Our robotics teaching lab needs a small mobile robot that carries a full Linux PC, so that students can write navigation and vision software and try it on real hardware.
They work indoors, on dry hard floors and short carpet, and change the set-up often.

1. We need five robots a year. Aim for 1,500 dollars each in parts and shop work, without the computer.
2. It carries our Mini-ITX computer: 170 x 170 mm, M3 holes 157.48 mm apart across, and 10.16, 33.02 and 165.1 mm from the port edge. It also takes a wireless card and a 2.5 inch disk. Students must reach the ports, and add or change boards with hand tools.
3. It runs on the 12 V, 7 Ah sealed lead battery that we stock (151 x 65 x 94 mm) for 1.2 hours of mixed driving. It charges with the battery in place.
4. It carries 2 kg of equipment on top.
5. Loaded, it does at least 0.6 m/s on the level and climbs a 5 degree ramp. It must not tip there in any heading, wherever the load lies.
6. It turns on the spot within an 800 mm circle. It is at most 600 mm wide and 1,050 mm tall, and weighs at most 15 kg, so that one person can lift it.
7. The computer gets the travel of each side in steps of 0.5 mm or finer.
8. It has four camera views, all from at least 550 mm above the floor: two forward, at least 230 mm apart; one to the rear; and one higher view forward that tilts 40 degrees each way by hand.
9. The wireless aerial stands at least 150 mm above the load surface.
10. A person can stop the motors by hand while the computer keeps running. The motors also stop if the software hangs or the power fails. From full speed it stops within 0.3 m, and it never restarts by itself.

## Design

**What 17 kg on a ramp asks for**

At the limits, robot and load weigh 17 kg. A 5 degree ramp takes 17 x 9.81 x sin 5° = 14.5 N. Rolling at 3% adds 5 N. On 198 mm tyres that is 19.5 x 0.099 / 2 = 0.97 N m a wheel. A speed of 0.6 m/s is 58 rpm.

The cameras must stand high and the robot must not tip, so everything heavy goes low.

**The main choices**

| Question | Taken | Set aside, and why |
|---|---|---|
| Steering | Two driven wheels and a castor | Four fixed wheels scrub: 0.6 x 167 N x 0.15 m = 15 N m of yaw at a 300 mm wheelbase, or 3.6 N m a side, against 1.9 rated. A steered axle can't turn on the spot. |
| Frame | Bolted aluminium angle | The same 7.5 m in steel weighs 8.9 kg, not 3.1, and takes the robot to about 18 kg. |
| Reduction | Three spur stages | Two stages need about 10.4:1 each. At module 1.25 the last wheel is then 183 mm across, nearly the tyre's size. |
| Travel counter | Slotted disc on the motor shaft | On the road wheel, 0.5 mm steps need 311 slots. |
| Nylon pieces | Printed | Moulds can't be paid back at five sets a year. |

**A cage over a narrow undercarriage**

The angle is 25.4 x 25.4 x 3.2 mm. The cage is 311 mm wide and 470 mm long. Its length lets two 160 mm power boards stand side by side on the left panel, between the posts. The right side and both ends stay open, and the computer's ports face right.

The cage stands 310 mm above the floor on four legs and two bearers. That puts the deck at 627 mm and the lower cameras at 659 mm. The battery lies at 116 to 210 mm, over the castor.

A 20 mm acetal skid hangs under each sill end and catches the robot when it tips. A fixed roller would drag in a turn; the skid's rounded end slides in any heading. A rear skid stands 130 mm outside the line from drive wheel to castor, so it touches after a lean of 12 / 130. The ramp adds tan 5°. Braking in reverse adds 0.41 x 2.2 / 9.81, as 41% of it acts across the new line from wheel to skid. Together that is 0.27. With the load in a rear corner the centre of mass, about 350 mm up, lies some 120 mm inside the new line, so going over takes 120 / 350 = 0.34. That sum holds at rest, and the swing of the fall can use up its margin. Across the old line the ramp and full braking push with tan 5° + 0.74 x 2.2 / 9.81 = 0.25, against the 0.12 it stands to. Over the lean that brings (0.25 - 0.12) x 0.092 + 0.092² / 2 = 0.016, and the margin takes up only 0.07² / 2 = 0.0025. One lifted wheel brakes no more, which helps, but by this sum the robot goes over. Before release two castors near the rear corners must replace the one.

Self-clinching M5 nuts sit in the rails, so every corner closes with a screwdriver from outside.

The deck is 6 mm acrylic and spans 413 mm between the cross rails. With 20 N across its middle it sees 20 x 413 / 4 / 1,829 mm³ = 1.1 MPa and sags about 1.8 mm. The long rails lie 3.2 mm under its edges.

**From 8,000 rpm to walking pace**

A brushed 550 motor gives 0.022 N m at 1.9 A. The stages are 13:65, 13:64 and 14:62, together 109:1. At 80% efficiency that makes 0.022 x 109 x 0.8 = 1.9 N m a wheel, twice what the ramp needs. Free speed is 73 rpm, or 0.76 m/s.

A stalled motor would give 6.0 N m. The amplifier trips at 2 A and holds it to 2.0, but the gears are sized for the stall. The last mesh then carries 6.0 / 0.0388 = 155 N on a 10 mm face, about 31 MPa in the acetal tooth (form factor 0.4), which yields at about 65. Brass pinions run with acetal wheels.

The gear cases stand upright on the axle with the motors at the top, pointing inward over the sills. Two ears, 112 mm apart, take the stall torque as 54 N a bolt.

**One fixed axle**

A single 12 mm steel bar passes through both sills, and the wheels turn on it in plain bushes. The wheel's middle is 123 mm outside the sill: 83.4 N x 123.2 mm = 10.3 N m. The weakest section is at the 4.2 mm cross hole, where this gives 129 MPa. A door strip that doubles the load makes 258; C45 yields at about 340. The hole's edge sees about twice as much, so fatigue there is still to be worked out. A 10 mm bar would see about 270 and 550 MPa, too much for C45.

A sleeve brings the drive out to the wheel. Its four lugs enter the output gear.

**Counting travel cheaply**

Eight slots, read on two channels, give 32 edges a motor turn, or 622 / (109 x 32) = 0.18 mm of travel. At full speed that is 4,300 edges a second, slow enough for the logic board of a ball mouse. One such board counts both sides, and the cost aim favours it over a counter card.

**Four views and an aerial**

Each deck camera is a printed ball on a 10 mm stud head. An O-ring presses the head into a cone, so the camera stays where it is aimed. The forward pair is 263 mm apart. The raised camera tilts between two strip legs with its axis at 721.5 mm; notched bosses stop it at 45 degrees each way.

The aerial sits in the top of a PVC mast, which doesn't screen it as a metal tube would.

**Stopping, power and leads**

A relay takes both motors off their bridges and brakes them through resistors. It drops at the hand cut-off, 0.1 s after the computer's last heartbeat, and when the power fails. Only a new pulse from the computer pulls it in again. The computer's supply does not pass through the cut-off.

A 10 A fuse protects the battery lead; the most drawn is 6.5 A. The charge socket is on the side panel. The amplifier's five plugs have 2, 3, 4, 6 and 8 poles, so they are easy to tell apart. Leads pass the floor through two grommets, and spare camera lead is folded and tied inside the right posts.

**Materials and processes for five sets a year**

| Pieces | Material | Process and what it asks |
|---|---|---|
| 22 frame angles | 6063-T6 | Sawn and drilled in a jig; holes on a few common gauge lines |
| Shelf, port bracket, stand legs | 5052-H32 | Laser-cut and folded; inside radius about the thickness |
| Deck, floor, side panel | Acrylic | Laser-cut; brass inserts carry the threads in deck and panel |
| Gear cases, wheel centres, sleeves, camera shells | PA12 | Powder-printed; 0.25 mm play a side, bearing seats reamed |
| Pinions; gear wheels | Brass; acetal | Turned and hobbed |
| Skids | Acetal | Turned from 20 mm bar, drilled and tapped M5 |
| Axle | C45 | Turned, flat milled, drilled, zinc plated |
| Heat sinks | 6063-T6 | Sawn from finned extrusion |
| Mast; its foot | PVC; 6061-T6 | Sawn tube; turned |

Motors, tyres, bushes, castor, battery, camera modules, converter, USB boards and switches are bought.

**Assembly and service**

Gearboxes, wheels, shelf, cameras and side panel are built on the bench. The skids are screwed under the sills there too. Sills, shelf, cross member, legs and bearers come first, then axle, gearboxes and wheels. The battery follows, then the lower cage, the floor with the computer, the side panel, and last the deck with its cameras and mast.

To take out a gearbox, pull off its leads, then remove one clip, the wheel and two bolts. The battery slides out sideways once its leads are pulled off and its two ties are cut; new ties are needed each time.

**Check against the brief**

| Need | Verdict |
|---|---|
| Cost | Not costed yet; quotes must be set against the 1,500 dollars. Stock angle, printing without moulds, the mouse logic and plain brushed motors serve it. |
| Computer, disk, access | Met: the standoffs match the four holes, a driver has 280 mm above the board, and three sides are open |
| 1.2 hours | Missed by calculation, and to be tested: 84 Wh x 0.7 / 50 W = 1.18 h, just short of the need. The average draw must fall to 44 W, for 84 Wh x 0.7 / 44 W = 1.34 h, by slowing the idle processor; if it can't, would the lab stock a 9 Ah battery of the same size? |
| Charging in place | To be tested: the socket takes 14.4 V at 2 A, but its fuse and diode are not drawn yet, and the diode's drop must be worked out |
| 2 kg on top | Met: 1.1 MPa in the deck, about 3 at a hole, against some 10 that acrylic bears for long. The mast stands in the middle, so the load lies beside it |
| 0.6 m/s | Met by calculation: 0.73 m/s at 12 V, 0.67 at 11 V |
| 5 degree ramp | Climbing met by calculation. Tipping missed by calculation: estimated at 7 degrees, standing, with the load in a rear corner. On the move that leaves only 9.81 x (tan 7° - tan 5°) = 0.35 m/s², and full braking puts 0.74 x 2.2 = 1.6 across the line. At rest on a skid it doesn't go over by calculation, 0.27 against 0.34, but the swing of the fall can still take it over. The rear needs the two castors, and the front an axle further forward |
| Turning circle, width, height | Met: 664, 504 and 911 mm |
| 15 kg | Estimated at 12.1 kg; to be weighed |
| Travel steps | Met while the motors push one way: 0.18 mm. About 3.6 mm too much is counted at each reversal, and the drive program must deduct it |
| Cameras | Met: 263 mm apart, 45 degrees each way, lowest at 659 mm |
| Aerial | Met: its lower end is 186 mm above the deck |
| Stop within 0.3 m | On the level, by hand or at a power failure, to be tested: estimated at 0.2 m. Down the ramp it is missed: 0.76² / 0.4 = 1.4 m/s², less 0.86 for gravity, makes about 0.5 m, and it may then creep on, so each drive needs a spring brake that also helps to stop it. When the software hangs, the relay waits 0.1 s: 0.2 + 0.76 x 0.1 = 0.28 m. A wait of 0.2 s would add 0.15 m and miss the need at about 0.35 m. The 0.28 m is close and rests on an estimate, so it must be tested, also for false stops while the computer is busy |
| Hand stop, no self-restart | To be tested; the relay circuit is specified, but its parts are not modelled and must be added |
| Dry indoor floors | Met by calculation: rolling takes 5 x 0.099 / 2 = 0.25 N m a wheel of the 1.9. The gearboxes have only a grease lip, so dust and water must stay out |

Weak spots:
- There is no parking brake yet; each drive must get one that a spring applies. Switched off, it may creep on a ramp. It must not drive on ramps unattended, and after a stop there a person must hold it until both drive wheels are wedged.
- The sleeve's lugs have 0.5 mm of play at 17 mm radius and each gear mesh 0.2, so about 3.6 mm of travel is lost at each reversal, and the encoder can't see it. The drive program on the computer must deduct it at each reversal, as measured on each side. Braking or a descent can cross the play without a reversal, so up to 3.6 mm stays in doubt there until the lugs fit closer.
- Braking at the current trip is estimated at 2.2 m/s², and forward tipping at 2.4 with the load in the middle of the deck. That margin is thin and needs a test, a load further forward can use it up, and down the ramp only 2.4 - 0.86 = 1.5 is left. So the axle must move forward. The skid under each sill end catches the robot, and must be tested with the load in every corner. To clear the ramp's foot the front pair hangs 20 mm up (199 mm from the axle x tan 5° = 17 mm) and the rear pair 12 (112 mm from the castor x tan 5° = 10 mm).
- A skid catches the robot only after a lean, about 5 degrees at the rear and 6 in front. With the load in a rear corner the far drive wheel is then about 26 mm off the floor. On the ramp it can stay so, as 5 + 5 degrees is more than the 7 it stands to, and a person must set it back.

**It still runs short, and can tip and creep**

The model that follows has neither the lower draw nor a larger battery yet, and no brake, second castor or shifted axle. The run time, tipping and stopping on the ramp hold up its release, and all three must be tested once these changes are made.

design.py (build123d, millimetres) builds the pieces and their assembly, and ends with product, the parts list, where each made piece names the folder of its shop programs. Its other words: bodies: what moves as one, the first standing still; joins: how the copies of a body hold; joints: a tree, each at 0 in the pose drawn; holds_by: the pair that keeps a setting, or hand, or load; stops: copies that meet at the end of a range; couples: gears, screws, belts and cables; rolls: how it runs on the floor; cables: drawn only; order: each copy with the way it comes from, and how far; show: about six seconds of the product at work; along: threaded on before the wire is fixed; carries: the load of its use; yearly: how many are made in a year; spec: the ratings, loads, sizes and flows of such a product; turn: leaves its place by turning; drives: what moves each axis; tools: tool points with their payload. Part 1 of 4:

FILE: design.py
"""A two-wheeled platform with a castor, an angle frame, a Mini-ITX computer and four cameras.

x runs across, +y is forward (the drive end), z is up.
"""

from math import acos, atan2, cos, degrees, hypot, pi, radians, sin, sqrt, tan

from build123d import *


# ---------------------------------------------------------------- frame
ANGLE, WALL = 25.4, 3.2  # stock angle, 1 x 1 x 1/8 inch
GAUGE = ANGLE / 2  # hole line, from the heel
SHORT_RAIL, CAGE_L = 304.8, 457.2  # 12 and 18 inch
LONG_RAIL = 452  # its ends pass the nuts of the cross rails
BASE_Z = 310
TOP_Z = BASE_Z + SHORT_RAIL + 2 * WALL
MID_Z = (BASE_Z + TOP_Z) / 2
SIDE_X = SHORT_RAIL / 2 + WALL
END_Y = CAGE_L / 2 + 2 * WALL
CORNER = SIDE_X - GAUGE  # corner screws, from the middle of a face
SIDE_GAUGE = 19  # side screws stand further in, so that the screws of a corner miss each other
SIDE_SCREW_Y = END_Y - SIDE_GAUGE
FLAT_GAUGE = 14  # hole line that leaves a nut room inside the angle
FLAT_Y = END_Y - WALL - FLAT_GAUGE
CLEAR = {2.2: 2.7, 2.9: 3.4, 3: 3.4, 4: 4.5, 5: 5.5, 6: 6.6}  # clearance holes
INSERT, INSERT_L = {3: 4, 4: 5}, 5  # brass inserts carry every thread in acrylic
CLINCH_HOLE, CLINCH_D, CLINCH_H, CLINCH_SHANK = 6.4, 8.7, 2, 0.9  # self-clinching M5 nuts in the rails: no spanner has to enter a corner
PRINT_PLAY = 0.25  # a side, wherever a face stays as printed
SPARE_HOLE, RAIL_HOLE = 5, 7

DECK_T, PANEL_T = 6, 6
FLOOR_T = 3
DECK_Z = TOP_Z + DECK_T
FLOOR_Z = BASE_Z + 2 * WALL + FLOOR_T
DECK_SCREW_X = 76
FLOOR_SCREW = (SHORT_RAIL / 2 - FLAT_GAUGE, 150)
FLOOR_SIZE, FLOOR_NOTCH, BRACKET_GAP = (297, 455), 20, 3
FLOOR_WAYS, FLOOR_WAY_D = [(112, -180), (-45, 110)], 20  # for the leads
GROMMET_BORE, GROMMET_D, GROMMET_LIP = 15, 25, 2
DECK_WAYS, DECK_WAY_D = [(0, 140), (0, -150)], 18  # camera leads and their plugs pass these laser-polished holes

# ---------------------------------------------------------------- undercarriage
LEG_X, LEG_Y = 88, 261
SILL_Z = 84.9
LEG_L = BASE_Z - WALL - SILL_Z
SILL_X = LEG_X - WALL
SILL_IN = SILL_X - WALL
SILL_SCREW_Z = SILL_Z + GAUGE
SILL_FLAT_X = SILL_X - FLAT_GAUGE
BEARER_X = LEG_X + WALL
JOINT_Y = LEG_Y - GAUGE
LEG_SPARE_DOWN, LEG_WASHER = 11, 1.6
CROSS_Y, CROSS_L = 215, 162
SHELF_Z, SHELF_T, SHELF_R = SILL_Z + ANGLE, 3, 3
SHELF_Y0, SHELF_Y1, SHELF_DROP = -234, -130, 23  # front edge and flanges
SHELF_SCREWS_Y = (-219, -145)
LIP_L, LIP_SCREW_X = 111, 20
LIP_SCREW_Y = SHELF_Y0 - WALL + FLAT_GAUGE
PAD_T = 3
BATTERY = (151, 65, 94)
BATTERY_Y, BATTERY_Z = SHELF_Y0 + BATTERY[1] / 2, SHELF_Z + SHELF_T + PAD_T
BLADE_X, BLADE_Y, BLADE_UP = 66, 22, 4  # F1 blades, 4.8 x 0.8
TIES_X, TIE_SLOT = (-33, 47), (7, 4)
CASTOR_Y, CASTOR_TRAIL, CASTOR_D, CASTOR_W = -170, 27, 75, 31
CASTOR_HOLES, CASTOR_PLATE = (38, 54), (54, 70, 2.5)
SKID_D, SKID_Y, SKID_ROUND, SKID_TAP, SKID_CORE = 20, 245, 6, 13, 16  # they catch the robot when it tips
FRONT_SKID_UP, REAR_SKID_UP = 20, 12  # above the floor, clear of the foot of a 5 degree ramp

# ---------------------------------------------------------------- drive
# A drive's own frame: origin on the axle at the sill's outer face, y up, z outward.
WHEEL_D, TYRE_W, TRACK = 198, 47, 416
RIM_D, RIM_W, RIM_T, TYRE_STRETCH = 146, 42, 2.5, 3
BLOCKS, GROOVE, GROOVE_DEEP, GROOVE_AT = 44, 3.2, 2.5, 9
AXLE_Y, AXLE_Z = 56, WHEEL_D / 2
AXLE_D, AXLE_L, AXLE_HOLE, AXLE_END, AXLE_CROSS_HOLE = 12, 504, 12.1, 1, 4.2
AXLE_SPACER_D, AXLE_SPACER_L = 7.1, 8  # self-clinching M4 standoffs in the sills; the axle slides in 0.1 above them
AXLE_FLAT_L, AXLE_FLAT_DEEP = 20, 1  # square to the cross holes, it clocks the axle
PLAY, WHEEL_PLAY = 0.4, 0.6  # end play: at each face of a gear, and under the axle's washer

# module, pinion teeth, wheel teeth, profile shift
STAGES = [(0.8, 13, 65, 0.4), (1, 13, 64, 0.4), (1.25, 14, 62, 0.3)]
PRESSURE_ANGLE, BACKLASH = 20, 0.1
CENTRES = [m * (a + b) / 2 for m, a, b, _ in STAGES]
RATIOS = [b / a for _, a, b, _ in STAGES]
RATIO = RATIOS[0] * RATIOS[1] * RATIOS[2]
MOTOR_UP, SECOND_LEAN = 101, 14
MOTOR_AT = (0, MOTOR_UP)
SECOND_AT = (CENTRES[2] * sin(radians(SECOND_LEAN)), CENTRES[2] * cos(radians(SECOND_LEAN)))
SPAN = hypot(SECOND_AT[0], MOTOR_UP - SECOND_AT[1])
FIRST_WAY = atan2(MOTOR_UP - SECOND_AT[1], -SECOND_AT[0]) + acos((CENTRES[1] ** 2 + SPAN ** 2 - CENTRES[0] ** 2) / (2 * CENTRES[1] * SPAN))
FIRST_AT = (SECOND_AT[0] + CENTRES[1] * cos(FIRST_WAY), SECOND_AT[1] + CENTRES[1] * sin(FIRST_WAY))
MOTOR_TURN = degrees(atan2(FIRST_AT[1] - MOTOR_UP, FIRST_AT[0])) + 90  # its screws stand clear of the first wheel
GEAR_Z, GEAR_W = (5.5, 13, 21), (6, 6.5, 10)  # the three wheels: underside and face width
PINION_W = (7.5, 9, 11.5)
SPIGOT_D, SPIGOT_PROUD, PRESS = (9, 11), 0.5, 0.08
PIN_D, PIN_L, PIN_BORE, LID_PIN_BORE, PIN_Z = 5, 30, 5.05, 5.1, (2, 6.5)
CASE_SEATS = [z - SPIGOT_PROUD - PLAY for z in GEAR_Z[:2]]  # faces of the pins' bosses
LID_SEATS = [GEAR_Z[k] + GEAR_W[k] + PINION_W[k + 1] + PLAY for k in (0, 1)]
OUTPUT_HUB_D, OUTPUT_HUB_L = 22, 8
LUGS, LUG_R, LUG_HOLE = 4, 17, 8
EDGE = 0.3  # lead-in on turned pieces

CASE_R, CASE_SHOULDER, CASE_TOP, CASE_CORNER = 48.5, 85, (20, 129), 20
CASE_H, LID_H, CASE_WALL, CASE_FLOOR = 28, 7, 2.5, 3
BOX_H = CASE_H + LID_H
CASE_SCREWS = [(s * x, y) for x, y in ((22, -38.6), (44.2, 63)) for s in (-1, 1)]
COVER_SCREWS = [(s * 27, MOTOR_UP + 4) for s in (-1, 1)]
MOUNT_SCREW, MOUNT_W, MOUNT_T = 56, 16, 5  # an ear either side of the axle, bolted from outside
BOSS_D, PIN_BOSS_D, LID_BOSS_H = 7.6, 11, 3
PILOT = {2.2: 1.7, 2.9: 2.3}  # pilot holes of tapping screws

MOTOR_D, MOTOR_L, MOTOR_BOSS, MOTOR_SHAFT, MOTOR_SHAFT_L, MOTOR_SCREW = 35.8, 57, 13, 3.175, 20, 12.5  # 550 motor face
MOTOR_TAB, MOTOR_PILOT, MOTOR_TAIL = 12, 13.1, 4
SHAFT_BORE, SHAFT_RELIEF = 3.15, 3.3  # reamed H7, tight on the motor's shaft under the teeth and clear in the spigot
VENT_Z, VENT_W, VENT_L, VENT_TURN = -45, 4, 20, 30
MOTOR_RPM, MOTOR_TORQUE, MOTOR_PEAK, EFFICIENCY = 8000, 0.022, 0.069, 0.8
RATED_AMPS, STALL_AMPS, TRIP_AMPS = 1.9, 6, 2  # the amplifier chops each motor's current at the trip, driving or braking
RING_D, RING_L, RING_ON = 42, 22, 5

COVER_D, COVER_H, COVER_WALL, COVER_SLOPE, EAR_T = 46, 23, 2, 9, 3
ENCODER_D, ENCODER_SLOT, BOARD_T = 40, 10.5, 1.6
ENCODER_SCREWS = [(-11, -11), (11, 11)]
ENCODER_Z = BOX_H + LID_BOSS_H
SENSOR_AT, SENSOR_PINS = -15, [(x, y) for x in (-1.3, 1.3) for y in (-2.54, 0, 2.54)]
ENCODER_PLUG_Y = 12.5
DISC_D, DISC_T, DISC_Z = 22, 1, ENCODER_Z + BOARD_T + 4
SLOTS, SLOT_W, SLOT_R = 8, 3, (7.5, 8.5)  # 4,300 edges a second at full speed, which a mouse's logic still follows; 0.18 mm of travel each
SPINDLE_Z = GEAR_Z[0] - SPIGOT_PROUD + PINION_W[0]  # the disc's spindle stands on the motor pinion
SPINDLE_D, SPINDLE_BORE, SPINDLE_DEEP = 9, 6, 9
DISC_SPIGOT_L = MOTOR_SHAFT_L - SPINDLE_Z  # the pinion is pressed on until it is flush with the shaft's end

SLEEVE_D, SLEEVE_WALL, SLEEVE_Z0, SLEEVE_Z1, SLEEVE_SPIGOT = 69, 2.5, BOX_H + 1, 94, 44
COLUMNS, COLUMN_R, COLUMN_D, WELL_D, WELL_FLOOR = 3, 24, 9, 6.2, 3.5  # the wheel is screwed to the sleeve from outside
WHEEL_Z = TRACK / 2 - SILL_X
COLLAR_D, WEB_T, RIBS = 73, 3, 6
HUB_D, HUB_Z0, HUB_Z1 = 24, 101, 157
BUSH_D, BUSH_L, BUSH_FLANGE, BUSH_T = 14, 15, 20, 1
WASHER_Z, WASHER_T = HUB_Z1 + BUSH_T + WHEEL_PLAY, 2.5
CLIP_D, CLIP_T, CLIP_GROOVE = 9, 1.1, 1.15  # DIN 6799 groove
CLIP_X = SILL_X + WASHER_Z + WASHER_T

# ---------------------------------------------------------------- cameras and mast
# A ball's own frame: origin at its centre, y up, z along the line of sight. Insides
BLACK_D, GREY_D, PALE_D, SHELL = 47, 44, 58, 2
BALL_UP, BALL_SEAT = 31.5, 20.5
FEET = [(-131.5, 208, 45), (131.5, 208, -45), (0, -208, 90)]  # x, y, turn
FOOT_D, FOOT_T, FOOT_NECK, FOOT_H, FOOT_SCREW = 41, 3, 16, 8.5, 15  # the neck ends 2.5 under the ball, which tilts over it
STUD_UP, STUD_HEAD, STUD_NECK = 16, 10, 5.5  # each deck camera swivels on a ball stud
STUD_D, STUD_FLAT, STUD_L = 9, 3.5, 7  # its shank has a flat
STUD_SCREW_Z, STUD_SCREW_SEAT, STUD_TURN = 5.5, 6.5, 135  # the screw that holds it faces the deck's nearest edge
SWIVEL, PAN = 15, 30  # the lead limits the pan
SOCKET_PAD, SOCKET_SOLE, SOCKET_CONE = 18, 26, 35
NECK_RING, NECK_CORD, NECK_RING_Z, NECK_RING_FLOOR = 4, 2, -4.9, -5.65  # an O-ring, squeezed by a quarter, presses the stud's head into a cone
MODULE, CRADLE_T = (29, 18), 1.5
FACE_IN, MODULE_IN, MODULE_T, MODULE_SCREW, SCREW_IN = 5, 19, 1.2, 11, 12  # depths from the ball's front
BARREL_D, FOCUS_D, FOCUS_H = 15, 28, 5.3
LEAD_HOLE, MICROPHONE_WAY = 3.7, (2, -2.6)
GLUE = 0.2  # play of a machined seat that is glued
PALE_Y, PALE_Z, PALE_SPLIT, PALE_FLAT = 200, 721.5, 9.5, 27.5
CROWN_D, CROWN_SEAT, CROWN_TILT = 26, 24, 31
STUB_D, STUB_L = 5, 5.5
STRIP_T, STRIP_R, PIVOT_HOLE = 2, 2, 3
NECK_W, NECK_L, TOE_W, TOE_L, TOE_HOLES = 8, 12, 20, 18, (12, 10)  # width of the stand's legs
THIN_WASHER, RUB_D, RUB_H = 0.5, 7, 0.5  # the legs rub on two tapered pads of the ball
STAND_X = PALE_FLAT + RUB_H + STRIP_T
STAND_H = PALE_Z - DECK_Z
TILT, STOP_D = 45, (18, 14)  # range and stops
MAST_D, MAST_WALL, MAST_L = 14, 2, 262
MAST_FOOT_D, MAST_FOOT_T, MAST_SPIGOT, MAST_SCREW_R, MAST_WAY = 32, 4, 24, 11.5, 4
MAST_SCREWS = [(MAST_SCREW_R * cos(radians(a)), MAST_SCREW_R * sin(radians(a))) for a in (90, 210, 330)]
CAP_D, CAP_H, CAP_SPIGOT = 12.5, 18, 10
AERIAL_D, AERIAL_L = 5, 80
CAP_Z = DECK_Z + MAST_FOOT_T + MAST_L

# ---------------------------------------------------------------- electronics
ITX, ITX_AT, STANDOFF_L = 170, (29, -205), 20  # its corner at the mouse port
ITX_HOLES = [(-10.16, 163.65), (-33.02, 6.17), (-165.1, 163.65), (-165.1, 6.17)]  # Mini-ITX pattern
ITX_SCREWS = [(ITX_AT[0] + x, ITX_AT[1] + y) for x, y in ITX_HOLES]
ITX_Z = FLOOR_Z + STANDOFF_L
PCI_Y, DIMM_X, ATX_AT = 163, -150, (-60, 34)
MOUSE_PORT, AUDIO_PORT, USB_PORTS = (10, 23), (140, 22), [(77, 7), (105, 15), (105, 29)]  # along the edge, height
DISK_AT, DISK_HOLES = (-30, -120), (61.72, 76.6)  # 2.5 inch drive pattern; a driver reaches it between the bearers
USB_HUB_AT, USB_HUB, USB_HUB_SCREW = (119, 34), (32, 84, 24), 22
HUB_PORTS = (-25.5, -8.5, 8.5, 25.5)
BRACKET_AT, BRACKET_Z, BRACKET_W, BRACKET_H = (-35, 194), BASE_Z + WALL, 18.4, 108  # card bracket width
BRACKET_T, BRACKET_FOOT, BRACKET_FEET = 3, 34, (18, 28)  # its foot is bolted to the front cross rail, which takes a plug's 35 N
BRACKET_TAB, BRACKET_SOCKET_Z, BRACKET_SCREW, BRACKET_WINDOW = (10.2, 7, 4), 46, 20, (8, 30)
SPACER_L, SPACER_STUD = 10, 6
BOARD_X = SPACER_L - SIDE_X
AMP, AMP_AT, AMP_HOLES, AMP_POSTS = (160, 130), (95, 410), (150, 120), [(-15, -42), (15, -42)]  # two posts back the plugs
BRIDGE_X = 27
# Shrouded JST headers: pitch; the body's end beyond the last pin, its back and front from the pins, and its height; the mated height
VH, XH = (3.96, 2.9, 4.4, 5.2, 9.7, 16.5), (2.5, 2.45, 2.35, 3.4, 7, 9.8)
# Each plug has its own number of poles and fits one way round: series, poles, middle of the pins on the amplifier, turn
PLUGS = {"Battery": (VH, 2, (30, -55), 180), "Motor": (VH, 4, (0, -34), 180), "Switch": (VH, 6, (-28, -55), 180), "Converter": (VH, 3, (-58, -55), 180), "Control": (XH, 8, (-75, -37), 90)}
LEG_PITCH, TAB_Y, TAB_T, TAB_HOLE_Z, TAB_TO_LEGS = 2.54, 35, 1.3, 16.7, 3.15
HEAT_SINK, SINK_BASE, FINS, FIN_T, SINK_SCREW, TRANSISTOR_X = (24, 24, 28), 6, 3, 2, 6, 5.5
CONVERTER, CONVERTER_AT, CONVERTER_HOLES = (160, 45), (-115, 425), (152, 37)
IO, IO_AT, IO_HOLES = (145, 88), (-112, 505), (137, 80)
IO_SOCKET, USB_B = (-24, BOARD_T + 5.5), (8, 7.3)  # along the board's upper edge, height; USB-B shell
SWITCHES_Y, SOCKET_Y, SWITCH_Z, PANEL_HOLE = (25, 70), 115, 555, 12.2
SWITCH_PIVOT, SWITCH_THROW, LEVER_L, SWITCH_KEY = 7.8, 26, 18.7, (1.7, 0.8)
SWITCH_TAGS, SWITCH_TAG_END = (-9.5, 0), -28  # 6.3 x 0.8 blades
MOUSE_CASE, MOUSE_CASE_Z, MOUSE_WALL, MOUSE_CORNER = (120, 70, 20), 131, 2, 9
MOUSE_BOLT_X, MOUSE_BOLT_Z = 40, SILL_Z + WALL + 17
MOUSE_LID_SCREWS, MOUSE_BOARD_SCREWS, MOUSE_WAYS = (108, 58), (80, 28), (-12, 0, 12)
MOUSE_BOARD_UP, MOUSE_BOARD_Z = 7, 7
POST_TIES_Z, LOOM_AT, LOOM_D, LOOM_TIES_Z = (505, 465, 424, 358), (-105, 50), 8, (468, 410)
MOUNTS_Z, MOUNT_Y, MOUNT_SIZE = (500, 430), -220.5, 19  # ties inside the near right post
FUSE_AT, FUSE_LEAN, FUSE_L = (107, -185, 259), 33, 42
DISK_PLUG_AT = (-97, -200, 404)

X, Y, Z = Vector(1, 0, 0), Vector(0, 1, 0), Vector(0, 0, 1)
BOTH = (-1, 1)
CUT = Mode.SUBTRACT
UP = (Align.CENTER, Align.CENTER, Align.MIN)


# ================================================================ features
def rod(d, z0, z1, *spots, mode=Mode.ADD):
    """Upright cylinders from z0 to z1, on the axis or at the given spots."""
    with Locations(*[(x, y, z0) for x, y in spots or [(0, 0)]]):
        Cylinder(d / 2, z1 - z0, align=UP, mode=mode)


def block(x0, x1, y0, y1, z0, z1, mode=Mode.ADD):
    with Locations((x0, y0, z0)):
        Box(x1 - x0, y1 - y0, z1 - z0, align=Align.MIN, mode=mode)


def funnel(d, z, way, *spots, size=0.5):
    """A lead-in at the mouth of a bore that opens at z toward way (1 or -1)."""
    with Locations(*[Location((x, y, z), (90 + 90 * way, 0, 0)) for x, y in spots or [(0, 0)]]):
        Cone(d / 2 + size, d / 2, size, align=UP, mode=CUT)


def turned(*points, mode=Mode.ADD):
    """Revolves an outline of (radius, z) about the z axis."""
    with BuildSketch(Plane.XZ) as section:
        Polygon(*points, align=None)
    revolve(section.sketch, Axis.Z, mode=mode)


def grid(size, centre=(0, 0)):
    return [(centre[0] + i * size[0] / 2, centre[1] + j * size[1] / 2) for j in BOTH for i in BOTH]


def at(origin, z=Z, x=None):
    """A place whose z axis points the given way."""
    z = Vector(z).normalized()
    return Plane(origin, x_dir=x or (Y if abs(z.X) > 0.9 else X), z_dir=z).location


# ================================================================ angles
# length; holes (along, from the heel, diameter) in the flat, which lies along y, and in the web, which stands along z
def sill_holes(side):
    flat = [(side * AXLE_Y, FLAT_GAUGE, AXLE_SPACER_D), (side * (CROSS_Y - FLAT_GAUGE), FLAT_GAUGE, CLEAR[5])] + pair(SKID_Y, FLAT_GAUGE, CLEAR[5])
    web = [(side * y, GAUGE, CLEAR[5]) for y in (-JOINT_Y, *SHELF_SCREWS_Y, JOINT_Y)]
    web += [(side * (AXLE_Y + s * MOUNT_SCREW), AXLE_Z - SILL_Z, CLEAR[4]) for s in BOTH] + [(side * AXLE_Y, AXLE_Z - SILL_Z, AXLE_HOLE)]
    return 2 * (LEG_Y - WALL), flat, web


def leg_holes(up):
    top = LEG_L / 2
    return LEG_L, [(up * (top - LEG_SPARE_DOWN), GAUGE, SPARE_HOLE)], [(up * (top + WALL - GAUGE), GAUGE, CLEAR[6]), (up * (GAUGE - top), GAUGE, CLEAR[5])]


def pair(along, gauge, d):
    return [(s * along, gauge, d) for s in BOTH]


HEAD_ROOM = [(-y, x + SHORT_RAIL / 2, RAIL_HOLE) for x, y in ITX_SCREWS[2:]]  # for two screw heads under the floor
BRACKET_HOLES = [(BRACKET_AT[0], BRACKET_AT[1] + y) for y in BRACKET_FEET]
BRACKET_SEAT = [(-x, END_Y - WALL - y, CLEAR[3]) for x, y in BRACKET_HOLES]  # spare in the rear rail
ANGLES = {
    "post": (SHORT_RAIL, pair(CORNER, GAUGE, CLEAR[5]), pair(CORNER, SIDE_GAUGE, CLEAR[5])),
    "upper cross rail": (SHORT_RAIL, pair(DECK_SCREW_X, FLAT_GAUGE, CLEAR[4]), pair(CORNER, GAUGE, CLINCH_HOLE) + [(0, GAUGE, RAIL_HOLE)]),
    "lower cross rail": (SHORT_RAIL, pair(BEARER_X - FLAT_GAUGE, FLAT_GAUGE, CLEAR[5]) + BRACKET_SEAT, pair(CORNER, GAUGE, CLINCH_HOLE)),
    "upper long rail": (LONG_RAIL, [], pair(SIDE_SCREW_Y, GAUGE - WALL, CLINCH_HOLE)),
    "lower long rail": (LONG_RAIL, pair(FLOOR_SCREW[1], FLAT_GAUGE, CLEAR[4]) + HEAD_ROOM, pair(SIDE_SCREW_Y, GAUGE - WALL, CLINCH_HOLE)),
    "bearer": (2 * LEG_Y, pair(FLAT_Y, FLAT_GAUGE, CLEAR[5]) + pair(JOINT_Y, FLAT_GAUGE, SPARE_HOLE), pair(JOINT_Y, GAUGE, CLEAR[6])),
    "left leg": leg_holes(1),
    "right leg": leg_holes(-1),
    "left sill": sill_holes(-1),
    "right sill": sill_holes(1),
    "cross member": (CROSS_L, pair(SILL_FLAT_X, FLAT_GAUGE, CLEAR[5]), pair(MOUSE_BOLT_X, MOUSE_BOLT_Z - SILL_Z - WALL, 3)),
    "battery lip": (LIP_L, pair(LIP_SCREW_X, FLAT_GAUGE, CLEAR[4]), []),
}


def angle(name):
    length, flat, web = ANGLES[name]
    with BuildPart() as part:
        with BuildSketch(Plane.YZ):
            Rectangle(ANGLE, WALL, align=Align.MIN)
            Rectangle(WALL, ANGLE, align=Align.MIN)
        extrude(amount=length / 2, both=True)
        for along, gauge, d in flat:
            with Locations((along, gauge, 0)):
                Hole(d / 2)
        for along, gauge, d in web:
            with Locations(Location((along, 0, gauge), (90, 0, 0))):
                Hole(d / 2)
    return part.part


def make_post():
    return angle("post")


def make_upper_cross_rail():
    return angle("upper cross rail")


def make_lower_cross_rail():
    return angle("lower cross rail")


def make_upper_long_rail():
    return angle("upper long rail")


def make_lower_long_rail():
    return angle("lower long rail")


def make_bearer():
    return angle("bearer")


def make_left_leg():
    return angle("left leg")


def make_right_leg():
    return angle("right leg")


def make_left_sill():
    return angle("left sill")


def make_right_sill():
    return angle("right sill")


def make_cross_member():
    return angle("cross member")


def make_battery_lip():
    return angle("battery lip")


def skid(up):
    """Hangs from z = 0, the sill's underside; its rounded end slides in any heading."""
    with BuildPart() as part:
        rod(SKID_D, up - SILL_Z, 0)
        fillet(part.edges().group_by(Axis.Z)[0], SKID_ROUND)
        rod(4.2, -SKID_CORE, 0, mode=CUT)
        rod(5, -SKID_TAP, 0, mode=CUT)
    return part.part


def make_front_skid():
    return skid(FRONT_SKID_UP)


def make_rear_skid():
    return skid(REAR_SKID_UP)


# ================================================================ sheets
FOOT_SCREWS = [(x + s * FOOT_SCREW * cos(radians(a)), y + s * FOOT_SCREW * sin(radians(a))) for x, y, a in FEET for s in BOTH]
TOE_SCREWS = grid((2 * (STAND_X - TOE_HOLES[0]), TOE_HOLES[1]), (0, PALE_Y))
DECK_SIZE = (SHORT_RAIL, 2 * (END_Y - WALL))
DECK_SCREWS = grid((2 * DECK_SCREW_X, 2 * FLAT_Y))
DECK_INSERTS = FOOT_SCREWS + TOE_SCREWS + MAST_SCREWS
FLOOR_SCREWS = grid((2 * FLOOR_SCREW[0], 2 * FLOOR_SCREW[1]))
DISK_SCREWS = grid(DISK_HOLES, DISK_AT)
HUB_SCREWS = [(USB_HUB_AT[0], USB_HUB_AT[1] + s * USB_HUB_SCREW) for s in BOTH]
PANEL_SIZE = (2 * (END_Y - WALL) + 4, SHORT_RAIL)
PANEL_SCREWS = grid((2 * SIDE_SCREW_Y, 2 * CORNER))
PANEL_INSERTS = [p for size, (y, z) in ((AMP_HOLES, AMP_AT), (CONVERTER_HOLES, CONVERTER_AT), (IO_HOLES, IO_AT)) for p in grid(size, (y, z - MID_Z))]
PANEL_INSERTS += [(AMP_AT[0] + x, AMP_AT[1] - MID_Z + y) for x, y in AMP_POSTS]
PANEL_CONTROLS = [(y, SWITCH_Z - MID_Z) for y in (*SWITCHES_Y, SOCKET_Y)]
CASTOR_SCREWS = grid(CASTOR_HOLES, (0, CASTOR_Y))
LIP_SCREWS = [(s * LIP_SCREW_X, LIP_SCREW_Y) for s in BOTH]
TIE_SLOTS = [(x, SHELF_Y0 + BATTERY[1] + TIE_SLOT[1] / 2 - 0.5) for x in TIES_X]
PAD_HOLES, PAD_HOLE_D = [(x, y - BATTERY_Y) for x, y in CASTOR_SCREWS[:2] + LIP_SCREWS], 12
SHEET_CORNER = 1.5


def make_deck():
    with BuildPart() as deck:
        with BuildSketch():
            RectangleRounded(*DECK_SIZE, SHEET_CORNER)
        extrude(amount=DECK_T)
        rod(DECK_WAY_D, 0, DECK_T, *DECK_WAYS, mode=CUT)
        rod(SPARE_HOLE, 0, DECK_T, mode=CUT)  # aerial lead
        rod(INSERT[3], 0, DECK_T, *DECK_INSERTS, mode=CUT)
        rod(INSERT[4], 0, DECK_T, *DECK_SCREWS, mode=CUT)
    return deck.part


def make_floor():
    with BuildPart() as floor:
        with BuildSketch() as outline:
            Rectangle(*FLOOR_SIZE)
            with Locations(*grid(FLOOR_SIZE)):  # room for the corner nuts
                Rectangle(2 * FLOOR_NOTCH, 2 * FLOOR_NOTCH, mode=CUT)
            with Locations((BRACKET_AT[0], BRACKET_AT[1] - BRACKET_GAP)):  # the port bracket stands clear of the acrylic
                Rectangle(BRACKET_W + 2 * BRACKET_GAP, 2 * BRACKET_FOOT, align=(Align.CENTER, Align.MIN), mode=CUT)
            fillet(outline.vertices(), SHEET_CORNER)
        extrude(amount=FLOOR_T)
        rod(FLOOR_WAY_D, 0, FLOOR_T, *FLOOR_WAYS, mode=CUT)
        rod(CLEAR[4], 0, FLOOR_T, *FLOOR_SCREWS, mode=CUT)
        rod(CLEAR[3], 0, FLOOR_T, *DISK_SCREWS, *HUB_SCREWS, *ITX_SCREWS, mode=CUT)
    return floor.part


def make_side_panel():
    with BuildPart() as panel:
        with BuildSketch():
            RectangleRounded(*PANEL_SIZE, SHEET_CORNER)
        extrude(amount=PANEL_T)
        rod(CLEAR[5], 0, PANEL_T, *PANEL_SCREWS, mode=CUT)
        rod(PANEL_HOLE, 0, PANEL_T, *PANEL_CONTROLS, mode=CUT)
        with Locations(*[(y, z + PANEL_HOLE / 2) for y, z in PANEL_CONTROLS[:2]]):  # keys keep the switches from turning
            block(-SWITCH_KEY[0] / 2, SWITCH_KEY[0] / 2, -SWITCH_KEY[1], 1, 0, PANEL_T)
        rod(INSERT[3], 0, PANEL_T, *PANEL_INSERTS, mode=CUT)
    return panel.part


def make_shelf():
    """Underside on z = 0, both flanges folded down between the sills."""
    with BuildPart() as shelf:
        with BuildSketch(Plane.XZ.offset(-SHELF_Y1)):
            with Locations((0, SHELF_T - SHELF_DROP)):
                RectangleRounded(2 * SILL_IN, 2 * SHELF_DROP, SHELF_R + SHELF_T)
                RectangleRounded(2 * (SILL_IN - SHELF_T), 2 * (SHELF_DROP - SHELF_T), SHELF_R, mode=CUT)
                Rectangle(3 * SILL_IN, 2 * SHELF_DROP, align=(Align.CENTER, Align.MIN), mode=Mode.INTERSECT)
        extrude(amount=SHELF_Y1 - SHELF_Y0)
        rod(CLEAR[5], 0, SHELF_T, *CASTOR_SCREWS, mode=CUT)
        rod(CLEAR[4], 0, SHELF_T, *LIP_SCREWS, mode=CUT)
        with BuildSketch():
            with Locations(*TIE_SLOTS):
                RectangleRounded(*TIE_SLOT, 0.5)
        extrude(amount=SHELF_T, mode=CUT)
        with Locations(*[Location((0, y, SILL_SCREW_Z - SHELF_Z), (0, 90, 0)) for y in SHELF_SCREWS_Y]):
            Cylinder(CLEAR[5] / 2, 2 * SILL_X, mode=CUT)
    return shelf.part


def make_battery_pad():
    with BuildPart() as pad:
        with BuildSketch():
            RectangleRounded(*BATTERY[:2], SHEET_CORNER)
            with Locations(*PAD_HOLES):  # the screw heads of castor and lip lie in here
                Circle(PAD_HOLE_D / 2, mode=CUT)
        extrude(amount=PAD_T)
    return pad.part


def bracket_outline():
    """The upright's edge, from the foot round the tongue."""
    tongue, long, slope = BRACKET_TAB
    half = [(BRACKET_W / 2, BRACKET_H - long - slope), (tongue / 2, BRACKET_H - long), (tongue / 2, BRACKET_H)]
    return half + [(-x, z) for x, z in reversed(half)]


def make_port_bracket():
    """The upright's back on y = 0, the foot toward +y."""
    t = BRACKET_T
    with BuildPart() as bracket:
        with BuildSketch(Plane.YZ):
            RectangleRounded(4 * BRACKET_FOOT, 2 * BRACKET_H, 2 * t, align=Align.MIN)
            with Locations((t, t)):
                RectangleRounded(4 * BRACKET_FOOT, 2 * BRACKET_H, t, align=Align.MIN, mode=CUT)
        extrude(amount=BRACKET_W / 2, both=True)
        with BuildSketch(Plane.XZ):
            Polygon((BRACKET_W / 2, 0), *bracket_outline(), (-BRACKET_W / 2, 0), align=None)
            with Locations((0, BRACKET_SOCKET_Z)):
                RectangleRounded(*BRACKET_WINDOW, 0.5, mode=CUT)
                with GridLocations(1, 2 * BRACKET_SCREW, 1, 2):
                    Circle(CLEAR[3] / 2, mode=CUT)
        extrude(amount=-BRACKET_FOOT, mode=Mode.INTERSECT)
        rod(CLEAR[3], 0, t, *[(0, y) for y in BRACKET_FEET], mode=CUT)
    return bracket.part


# ================================================================ gears
def gear(stage, wheel):
    """Module, teeth and shift of a stage's pinion or wheel."""
    m, small, large, shift = STAGES[stage]
    return (m, large, -shift) if wheel else (m, small, shift)


def tip_radius(m, count, shift):
    return m * (count / 2 + 1 + shift)


def teeth(m, count, shift):
    """An involute outline with a tooth on +x."""
    alpha = radians(PRESSURE_ANGLE)
    base, tip, root = m * count / 2 * cos(alpha), tip_radius(m, count, shift), m * (count / 2 - 1.25 + shift)
    foot = max(base, root + 0.25 * m)

    def half(r):
        lean = acos(base / r)
        return (pi / 2 + 2 * shift * tan(alpha) - BACKLASH / m) / count + tan(alpha) - alpha - tan(lean) + lean

    def polar(r, a):
        return r * cos(a), r * sin(a)

    flank, pitch = (foot, (foot + tip) / 2, tip), 2 * pi / count
    with BuildSketch() as outline:
        with BuildLine():
            for k in range(count):
                a = k * pitch
                ThreePointArc(*[polar(r, a - half(r)) for r in flank])
                ThreePointArc(polar(tip, a - half(tip)), polar(tip, a), polar(tip, a + half(tip)))
                ThreePointArc(*[polar(r, a + half(r)) for r in reversed(flank)])
                ThreePointArc(polar(foot, a + half(foot)), polar(root, a + pitch / 2), polar(foot, a + pitch - half(foot)))
        make_face()
    return outline.sketch


def bore(d, z0, z1):
    rod(d, z0, z1, mode=CUT)
    funnel(d, z0, -1, size=EDGE)
    funnel(d, z1, 1, size=EDGE)


def gear_wheel(stage):
    with BuildPart() as wheel:
        extrude(teeth(*gear(stage, True)), GEAR_W[stage])
        bore(SPIGOT_D[stage], 0, GEAR_W[stage])
    return wheel.part


def spigot(stage):
    """Diameter and length of a pinion's spigot: it carries the wheel of the stage before, or the encoder disc."""
    return (SPIGOT_D[stage - 1] + PRESS, GEAR_W[stage - 1] + SPIGOT_PROUD) if stage else (SPINDLE_BORE + PRESS, DISC_SPIGOT_L)


def spigot_pinion(stage, hole, relief=0):
    """Teeth above z = 0, the knurled spigot below."""
    d, long = spigot(stage)
    with BuildPart() as pinion:
        extrude(teeth(*gear(stage, False)), PINION_W[stage])
        turned((0, -long), (d / 2 - EDGE, -long), (d / 2, EDGE - long), (d / 2, 0), (0, 0))
        bore(hole, -long, PINION_W[stage])
        if relief:
            rod(relief, -long, 0, mode=CUT)
            funnel(relief, -long, -1, size=EDGE)
    return pinion.part


def make_motor_pinion():
    return spigot_pinion(0, SHAFT_BORE, SHAFT_RELIEF)


def make_first_wheel():
    return gear_wheel(0)


def make_second_wheel():
    return gear_wheel(1)


def make_second_pinion():
    return spigot_pinion(1, PIN_BORE)


def make_third_pinion():
    return spigot_pinion(2, PIN_BORE)


LUG_SPOTS = [(LUG_R * cos(2 * pi * k / LUGS), LUG_R * sin(2 * pi * k / LUGS)) for k in range(LUGS)]


def make_output_gear():
    with BuildPart() as wheel:
        extrude(teeth(*gear(2, True)), GEAR_W[2])
        rod(OUTPUT_HUB_D, -OUTPUT_HUB_L, 0)
        bore(AXLE_HOLE, -OUTPUT_HUB_L, GEAR_W[2])
        rod(LUG_HOLE, 0, GEAR_W[2], *LUG_SPOTS, mode=CUT)
        funnel(LUG_HOLE, GEAR_W[2], 1, *LUG_SPOTS)
    return wheel.part


# ================================================================ gearbox
MOTOR_SCREWS = [(s * MOTOR_SCREW * cos(radians(MOTOR_TURN)), MOTOR_UP + s * MOTOR_SCREW * sin(radians(MOTOR_TURN))) for s in BOTH]
MOUNT_SCREWS = [(s * MOUNT_SCREW, 0) for s in BOTH]
ENCODER_BOSSES = [(x, MOTOR_UP + y) for x, y in ENCODER_SCREWS]
SHAFTS = (FIRST_AT, SECOND_AT)
AXLE_BOSS = GEAR_Z[2] - OUTPUT_HUB_L - PLAY


def case_outline(inset=0):
    with BuildSketch() as outline:
        x, y = CASE_TOP
        with BuildLine():
            Polyline((CASE_R, 0), (CASE_R, CASE_SHOULDER), (x, y), (-x, y), (-CASE_R, CASE_SHOULDER), (-CASE_R, 0))
            ThreePointArc((-CASE_R, 0), (0, -CASE_R), (CASE_R, 0))
        make_face()
        fillet([v for v in outline.vertices() if v.Y > CASE_SHOULDER / 2], CASE_CORNER)
        if inset:
            offset(amount=-inset)
    return outline.sketch


def make_gear_case():
    with BuildPart() as case:
        extrude(case_outline(), CASE_H)
        fillet(case.edges().group_by(Axis.Z)[0], 1.5)
        with BuildSketch():
            SlotCenterToCenter(2 * MOUNT_SCREW, MOUNT_W)
        extrude(amount=MOUNT_T)
        extrude(Pos(0, 0, CASE_FLOOR) * case_outline(CASE_WALL), CASE_H, mode=CUT)
        rod(BOSS_D, CASE_FLOOR, CASE_H, *CASE_SCREWS, *COVER_SCREWS)
        rod(PILOT[2.9], CASE_H - 11, CASE_H, *CASE_SCREWS, *COVER_SCREWS, mode=CUT)
        block(-CASE_R + 1, CASE_R - 1, -1.25, 1.25, CASE_FLOOR, AXLE_BOSS - 2)  # ribs carry the axle boss
        block(-1.25, 1.25, -CASE_R + 1, SECOND_AT[1] - 8, CASE_FLOOR, AXLE_BOSS - 2)
        rod(OUTPUT_HUB_D, CASE_FLOOR, AXLE_BOSS)
        rod(AXLE_HOLE, 0, AXLE_BOSS, mode=CUT)
        funnel(AXLE_HOLE, 0, -1, size=0.8)
        rod(CLEAR[4], 0, MOUNT_T, *MOUNT_SCREWS, mode=CUT)
        for k, spot in enumerate(SHAFTS):
            seat = CASE_SEATS[k]
            rod(PIN_BOSS_D, CASE_FLOOR, seat, spot)
            rod(PIN_BORE, PIN_Z[k], seat, spot, mode=CUT)
            funnel(PIN_BORE, seat, 1, spot, size=EDGE)
        rod(PIN_BOSS_D, -1.5, 0, FIRST_AT)  # backs the first pin's seat
        rod(MOTOR_PILOT, 0, CASE_FLOOR, MOTOR_AT, mode=CUT)
        funnel(MOTOR_PILOT, 0, -1, MOTOR_AT)
        rod(CLEAR[3], 0, CASE_FLOOR, *MOTOR_SCREWS, mode=CUT)
    return case.part


def make_gear_lid():
    inside, screws = BOX_H - CASE_FLOOR, CASE_SCREWS + COVER_SCREWS
    with BuildPart() as lid:
        extrude(Pos(0, 0, CASE_H) * case_outline(), LID_H)
        fillet(lid.edges().group_by(Axis.Z)[-1], 2.5)
        extrude(Pos(0, 0, CASE_H - 2) * case_outline(CASE_WALL + PRINT_PLAY), 2)  # the lip centres the lid and keeps the grease in
        extrude(Pos(0, 0, CASE_H - 2) * case_outline(CASE_WALL + 1.75), inside - CASE_H + 2, mode=CUT)
        rod(BOSS_D + 1, CASE_H - 2, CASE_H, *screws, mode=CUT)
        rod(BOSS_D, CASE_H, inside, *screws)
        rod(CLEAR[2.9], CASE_H, BOX_H, *screws, mode=CUT)
        rod(SLEEVE_SPIGOT + 1, inside, BOX_H, mode=CUT)
        funnel(SLEEVE_SPIGOT + 1, BOX_H, 1, size=0.8)
        with Locations((*SECOND_AT, BOX_H)):
            Cone(7, 4.5, 5, align=UP)  # room for the end of the second pin
        for k, spot in enumerate(SHAFTS):
            seat = LID_SEATS[k]
            rod(PIN_BOSS_D, seat, inside, spot)
            rod(LID_PIN_BORE, seat, PIN_Z[k] + PIN_L + PLAY, spot, mode=CUT)
            funnel(LID_PIN_BORE, seat, -1, spot)
        rod(DISC_D + 1.5, inside, BOX_H, MOTOR_AT, mode=CUT)  # the lid lifts off over the encoder disc
        rod(5, BOX_H, ENCODER_Z, *ENCODER_BOSSES)
        rod(PILOT[2.2], inside, ENCODER_Z, *ENCODER_BOSSES, mode=CUT)
    return lid.part


def make_encoder_cover():
    """Origin on the motor's axis, at the lid's face."""
    r, w, ears = COVER_D / 2, COVER_WALL, [(x, y - MOTOR_UP) for x, y in COVER_SCREWS]
    knee = COVER_H - COVER_SLOPE
    with BuildPart() as cover:
        turned((0, 0), (r, 0), (r, knee), (r - COVER_SLOPE, COVER_H), (0, COVER_H))
        fillet([e for e in cover.edges().filter_by(GeomType.CIRCLE) if e.center().Z > 1], 2)
        with BuildSketch():
            with Locations((0, ears[1][1])):
                SlotCenterToCenter(2 * ears[1][0], BOSS_D)
        extrude(amount=EAR_T)
        turned((0, 0), (r - w, 0), (r - w, knee - 0.8), (r - COVER_SLOPE - 0.8, COVER_H - w), (0, COVER_H - w), mode=CUT)
        rod(CLEAR[2.9], 0, EAR_T, *ears, mode=CUT)
        block(-6, 6, r - 5, r + 1, 0, 11, mode=CUT)  # window for the plug
    return cover.part


def make_encoder_disc():
    """Disc and spindle in one, carried by the motor's shaft alone; the disc's underside on z = 0."""
    end, s = SPINDLE_Z - DISC_Z, SPINDLE_D / 2
    with BuildPart() as disc:
        turned((0, end), (s - EDGE, end), (s, end + EDGE), (s, 0), (DISC_D / 2, 0), (DISC_D / 2, DISC_T), (0, DISC_T))
        rod(SPINDLE_BORE, end, end + SPINDLE_DEEP, mode=CUT)
        funnel(SPINDLE_BORE, end, -1, size=EDGE)
        with BuildSketch():
            with PolarLocations(sum(SLOT_R) / 2, SLOTS):
                SlotCenterToCenter(SLOT_R[1] - SLOT_R[0], SLOT_W)
        extrude(amount=DISC_T, mode=CUT)
    return disc.part


def make_encoder_board():
    """A horseshoe: it slides in sideways, with the light barrier astride the disc."""
    with BuildPart() as board:
        with BuildSketch():
            Circle(ENCODER_D / 2)
            with Locations((ENCODER_D / 2, 0)):
                SlotCenterToCenter(ENCODER_D, ENCODER_SLOT, mode=CUT)
            with Locations(*ENCODER_SCREWS):
                Circle(1.2, mode=CUT)
        extrude(amount=BOARD_T)
    return board.part


def make_motor_ring():
    """Glued over the left motor's end cap, it shields the terminals."""
    r, grip = RING_D / 2, MOTOR_D / 2 + PRINT_PLAY
    with BuildPart() as ring:
        turned((grip + 0.5, 0), (r, 0), (r, RING_L), (grip - 1.8, RING_L), (grip - 1.8, RING_ON), (grip, RING_ON), (grip, 0.5))
        fillet(ring.edges().filter_by(GeomType.CIRCLE).group_by(SortBy.RADIUS)[-1], 1.5)
    return ring.part


# ================================================================ wheels
COLUMN_SPOTS = [(COLUMN_R * sin(2 * pi * k / COLUMNS), COLUMN_R * cos(2 * pi * k / COLUMNS)) for k in range(COLUMNS)]


def make_drive_sleeve():
    r, gear_face = SLEEVE_D / 2, GEAR_Z[2] + GEAR_W[2]
    lug, tip = LUG_HOLE - 2 * PRINT_PLAY, GEAR_Z[2] + 1
    with BuildPart() as sleeve:
        rod(SLEEVE_D, SLEEVE_Z0, SLEEVE_Z1)
        chamfer(sleeve.edges().group_by(Axis.Z)[0], 1)
        rod(SLEEVE_SPIGOT, gear_face, SLEEVE_Z0)
        rod(lug, tip, gear_face, *LUG_SPOTS)
        chamfer(sleeve.edges().group_by(Axis.Z)[0], 0.8)
        rod(SLEEVE_D - 2 * SLEEVE_WALL, SLEEVE_Z0 + 3, SLEEVE_Z1, mode=CUT)
        funnel(SLEEVE_D - 2 * SLEEVE_WALL, SLEEVE_Z1, 1)
        rod(AXLE_D + 5, SLEEVE_Z0 + 3, HUB_Z0 - BUSH_T)  # keeps the inner bush in the wheel
        rod(AXLE_D + 0.6, gear_face, HUB_Z0, mode=CUT)
        funnel(AXLE_D + 0.6, gear_face, -1)
        with PolarLocations(0, COLUMNS):  # webs tie the columns to the tube and the wall
            block(-0.8, 0.8, AXLE_D / 2 + 1, r - 1, SLEEVE_Z0 + 3, SLEEVE_Z1 - 8)
        rod(COLUMN_D - 1, SLEEVE_Z0 + 3, SLEEVE_Z1, *COLUMN_SPOTS)
        rod(PILOT[2.9], SLEEVE_Z1 - 12, SLEEVE_Z1, *COLUMN_SPOTS, mode=CUT)
    return sleeve.part


def make_wheel_centre():
    rim, w, hub, pilot = RIM_D / 2, RIM_W / 2, HUB_D / 2, SLEEVE_D / 2 - SLEEVE_WALL - PRINT_PLAY
    web0, web1, start = WHEEL_Z - 8, WHEEL_Z - 8 + WEB_T, SLEEVE_Z1 - 6
    with BuildPart() as centre:
        rod(RIM_D, WHEEL_Z - w, WHEEL_Z + w)
        chamfer(centre.edges().filter_by(GeomType.CIRCLE), 0.8)
        turned((rim - 1, WHEEL_Z - 5), (rim, WHEEL_Z - 5), (rim + 2, WHEEL_Z - 2), (rim + 2, WHEEL_Z + 2), (rim, WHEEL_Z + 5), (rim - 1, WHEEL_Z + 5))  # bead that keeps the tyre on
        rod(RIM_D - 2 * RIM_T, WHEEL_Z - w, web0, mode=CUT)
        rod(RIM_D - 2 * RIM_T, web1, WHEEL_Z + w, mode=CUT)
        turned((pilot - 2.5, start), (pilot - 0.8, start), (pilot, start + 0.8), (pilot, SLEEVE_Z1), (COLLAR_D / 2 - 1, SLEEVE_Z1), (COLLAR_D / 2, SLEEVE_Z1 + 1),
               (COLLAR_D / 2, web0), (COLLAR_D / 2 - 3, web0), (COLLAR_D / 2 - 3, SLEEVE_Z1 + 4), (pilot - 2.5, SLEEVE_Z1 + 2))
        rod(HUB_D, HUB_Z0, HUB_Z1)
        with BuildSketch(Plane.XZ):
            Polygon((hub - 1, web1), (rim - 1.5, web1), (rim - 1.5, WHEEL_Z + w - 8), (hub - 1, HUB_Z1 - 10), align=None)
        rib = extrude(amount=1.25, both=True, mode=Mode.PRIVATE)
        with PolarLocations(0, RIBS):
            add(rib)
        rod(BUSH_D, HUB_Z0, HUB_Z1, mode=CUT)
        funnel(BUSH_D, HUB_Z0, -1)
        funnel(BUSH_D, HUB_Z1, 1)
        rod(COLUMN_D, SLEEVE_Z1, web0, *COLUMN_SPOTS)
        rod(WELL_D, SLEEVE_Z1 + WELL_FLOOR, web1, *COLUMN_SPOTS, mode=CUT)
        rod(CLEAR[2.9], SLEEVE_Z1, web1, *COLUMN_SPOTS, mode=CUT)
    return centre.part


def make_tyre():
    r, seat, w = WHEEL_D / 2, (RIM_D - TYRE_STRETCH) / 2, TYRE_W / 2
    with BuildPart() as tyre:
        with BuildSketch(Plane.XZ) as section:
            half = [(seat + 2, 2), (seat, 5), (seat, w - 2.5), (seat + 4, w), (r - 1.6, w), (r, GROOVE_AT)]
            Polygon(*reversed(half), *[(x, -z) for x, z in half], align=None)
            fillet([v for v in section.vertices() if abs(v.X - r + 1.6) < 0.01], 5)
            with Locations((r, GROOVE_AT), (r, -GROOVE_AT)):
                Rectangle(2 * GROOVE_DEEP, GROOVE, mode=CUT)
            with Locations(((r + seat) / 2, 0)):  # air chamber
                RectangleRounded(10, TYRE_W - 14, 4, mode=CUT)
        revolve(axis=Axis.Z)
        with PolarLocations(r, BLOCKS, start_angle=180 / BLOCKS):
            Box(2 * GROOVE_DEEP - 0.4, GROOVE, TYRE_W + 2, mode=CUT)
    return tyre.part


def make_axle():
    r, end, g = AXLE_D / 2, AXLE_L / 2, CLIP_X + CLIP_GROOVE
    half = [(r, CLIP_X), (CLIP_D / 2, CLIP_X), (CLIP_D / 2, g), (r, g), (r, end - AXLE_END), (r - AXLE_END, end), (0, end)]
    with BuildPart() as axle:
        turned(*[(x, -z) for x, z in reversed(half)], *half)
        with Locations(*[Location((0, 0, s * SILL_FLAT_X), (90, 0, 0)) for s in BOTH]):
            Cylinder(AXLE_CROSS_HOLE / 2, 2 * AXLE_D, mode=CUT)
        block(-r, r, r - AXLE_FLAT_DEEP, r, -AXLE_FLAT_L / 2, AXLE_FLAT_L / 2, mode=CUT)
    return axle.part


# ================================================================ cameras
MODULE_SCREWS = [(s * MODULE_SCREW, 0) for s in BOTH]
CROWN = Rot(-90 - CROWN_TILT, 0, 0) * Pos(0, 0, CROWN_SEAT)


SOCKET_AT = (0, STUD_UP - BALL_UP)
PAD_TOP = -MODULE[1] / 2 - PRINT_PLAY


def shank_outline(play=0):
    """The stud's shank; its flat, toward +x, is drawn against the foot."""
    with BuildSketch() as outline:
        Circle(STUD_D / 2 + play)
        with Locations((STUD_FLAT, 0)):
            Rectangle(STUD_D, STUD_D, align=(Align.MIN, Align.CENTER), mode=CUT)
    return outline.sketch


def stud_socket():
    """The room round the stud's head: a cone in the front half, the O-ring's pocket in the back half, and a mouth that stops the neck."""
    head, c, s = STUD_HEAD / 2, cos(radians(SOCKET_CONE)), sin(radians(SOCKET_CONE))
    wall, pocket = head + PRINT_PLAY, NECK_RING / 2 + NECK_CORD + PRINT_PLAY
    knee, mouth = (head - wall * s) / c, STUD_NECK / 2 / cos(radians(SWIVEL))
    with BuildPart(mode=Mode.PRIVATE) as room:
        turned((0, wall), ((head - wall * c) / s, wall), (wall, knee), (wall, -knee), (pocket, pocket - wall - knee), (pocket, NECK_RING_FLOOR), (0, NECK_RING_FLOOR))
        with Locations(Rot(90, 0, 0)):
            Cone(mouth, mouth + STUD_HEAD * tan(radians(SWIVEL)), STUD_HEAD, align=UP)
    return room.part


def neck():
    """A flat under the ball, and the socket that the two halves close round the stud."""
    room = stud_socket()
    with Locations(Rot(-90, 0, 0)):
        rod(BLACK_D, -BLACK_D, -BALL_SEAT, mode=CUT)
    with Locations(SOCKET_AT):
        add(room, mode=CUT)


def neck_pad(mode=Mode.ADD):
    with Locations(Rot(-90, 0, 0)):
        rod(SOCKET_PAD, -BLACK_D, PAD_TOP, mode=mode)
        rod(SOCKET_SOLE, -BLACK_D, SHELL - BALL_SEAT, mode=mode)  # the wall behind the flat

def cradle(seat):
    """Ribs on the screw bosses, whose tapered lips locate the module."""
    x, y = [size / 2 + PRINT_PLAY for size in MODULE]
    for s in BOTH:
        with Locations((s * MODULE_SCREW, 0, seat - 2 * CRADLE_T)):
            Box(CRADLE_T, 2 * (y + CRADLE_T), 2 * CRADLE_T + MODULE_T, align=UP)
            Box(2 * (x + CRADLE_T - MODULE_SCREW), 2 * CRADLE_T, 2 * CRADLE_T + MODULE_T, align=UP)
    with BuildSketch(Plane.XY.offset(seat)) as pocket:
        Rectangle(2 * x, 2 * y)
    extrude(pocket.sketch, MODULE_T, taper=-15, mode=CUT)


def tilt_stop():
    """A boss on the ball's flat, notched for the leg's swing: the leg rubs on the pad in its middle, and meets the notch's sides."""
    w, c, s = NECK_W / 2, cos(radians(TILT)), sin(radians(TILT))
    half = [(w * c, w * s), (w * c + STOP_D[0] * s, w * s - STOP_D[0] * c)]
    with BuildPart(mode=Mode.PRIVATE) as boss:
        turned((w + 0.4, PALE_FLAT), (STOP_D[0] / 2, PALE_FLAT), (STOP_D[1] / 2, STAND_X), (w + 0.4, STAND_X))
        with BuildSketch(Plane.XY.offset(PALE_FLAT)):
            Polygon(*[(-x, y) for x, y in half], *reversed(half), align=None)
        extrude(amount=STAND_X - PALE_FLAT, mode=CUT)
        turned((0, PALE_FLAT), (RUB_D / 2 + RUB_H, PALE_FLAT), (RUB_D / 2, PALE_FLAT + RUB_H), (0, PALE_FLAT + RUB_H))
    return boss.part


def across(r, z):
    """The point of a ball's outline at height z."""
    return sqrt(r * r - z * z), z


def ball_front(d, split=0, on_foot=True):
    r = d / 2
    face, inner = r - FACE_IN, r - SHELL
    with BuildPart() as front:
        with BuildSketch(Plane.XZ):
            with BuildLine():
                ThreePointArc(across(r, split), across(r, (split + face) / 2), across(r, face))
                Polyline(across(r, face), (0, face), (0, face - SHELL), across(inner, face - SHELL))
                ThreePointArc(across(inner, face - SHELL), across(inner, (split + face) / 2), across(inner, split))
                Line(across(inner, split), across(r, split))
            make_face()
        revolve(axis=Axis.Z)
        with BuildPart():
            rod(6.8, r - MODULE_IN, face - 1, *MODULE_SCREWS)
            if on_foot:
                neck_pad()
            block(-d, d, -d, d, -d, split, mode=CUT)
            Sphere(r - 0.5, mode=Mode.INTERSECT)
        if on_foot:
            neck()
        rod(CLEAR[2.2], r - MODULE_IN, face, *MODULE_SCREWS, mode=CUT)
        rod(4.7, r - SCREW_IN, face, *MODULE_SCREWS, mode=CUT)  # the focus ring hides these screws, and screws out with the lens to free them
        rod(BARREL_D + 2 * PRINT_PLAY, face - SHELL, face, mode=CUT)
        block(-2.5, 2.5, FOCUS_D / 2 + 1.2, FOCUS_D / 2 + 2.4, face - 7, face + 1, mode=CUT)  # microphone slot
    return front.part


def ball_back(d, split=0, on_foot=True):
    r = d / 2
    inner, seat = r - SHELL, r - MODULE_IN - MODULE_T
    lip = across(inner, split + 1.5)[0] - PRINT_PLAY
    nose, stop = (3, None) if on_foot else (4.6, tilt_stop())
    with BuildPart() as back:
        with BuildSketch(Plane.YZ):
            with BuildLine():
                ThreePointArc(across(r, split), across(r, -r / 2), (0, -r))
                Polyline((0, -r), (0, split + 1.5), (lip, split + 1.5), (lip, split), across(r, split))  # the lip centres the front half
            make_face()
        revolve(axis=Axis.Z)
        with BuildPart(mode=CUT):  # the hollow, less its bosses and pads
            with BuildSketch(Plane.XZ):
                with BuildLine():
                    ThreePointArc((0, -inner), across(inner, -r / 2), across(inner, split - 3))
                    Polyline(across(inner, split - 3), (lip - 1.2, split - 1.5), (lip - 1.2, split + 2), (0, split + 2), (0, -inner))
                make_face()
            revolve(axis=Axis.Z)
            rod(6, -r, seat, *MODULE_SCREWS, mode=CUT)
            if on_foot:
                neck_pad(CUT)
            else:
                with Locations(Rot(0, 90, 0), Rot(0, -90, 0)):
                    rod(8, PALE_FLAT - 11, r, mode=CUT)
                    rod(STOP_D[0], PALE_FLAT - SHELL, r, mode=CUT)
                with Locations(CROWN):
                    rod(CROWN_D + 3, -SHELL, r, mode=CUT)
        turned((0, 1.5 - r), (0, -r - 2), (nose, -r - 2), (nose + 1.5, 1.5 - r))  # strain relief: the lead is threaded without its plug, and glued in
        rod(LEAD_HOLE, -r - 2, 4 - r, mode=CUT)
        if on_foot:
            block(-15, 15, -d, PAD_TOP + 1, split, d, mode=CUT)
            neck()
        else:
            rod(MICROPHONE_WAY[0], -r - 2, 4 - r, (0, MICROPHONE_WAY[1]), mode=CUT)
            with Locations(Rot(0, 90, 0), Rot(0, -90, 0)):
                rod(d, PALE_FLAT, d, mode=CUT)
                add(stop)
                rod(PILOT[2.9], PALE_FLAT - 11, STAND_X, mode=CUT)
            with Locations(CROWN):
                rod(CROWN_D + 2 * PRINT_PLAY, 0, r, mode=CUT)
            with Locations(Rot(90, 0, 0)):
                rod(STUB_D, r - 1, r + STUB_L)  # stub for a desk foot
        rod(6, seat - 4, seat, *MODULE_SCREWS)
        cradle(seat)
        rod(PILOT[2.2], seat - 9.5, seat, *MODULE_SCREWS, mode=CUT)
    return back.part


def make_black_camera_front():
    return ball_front(BLACK_D)


def make_black_camera_back():
    return ball_back(BLACK_D)


def make_grey_camera_front():
    return ball_front(GREY_D)


def make_grey_camera_back():
    return ball_back(GREY_D)


def make_pale_camera_front():
    return ball_front(PALE_D, PALE_SPLIT, False)
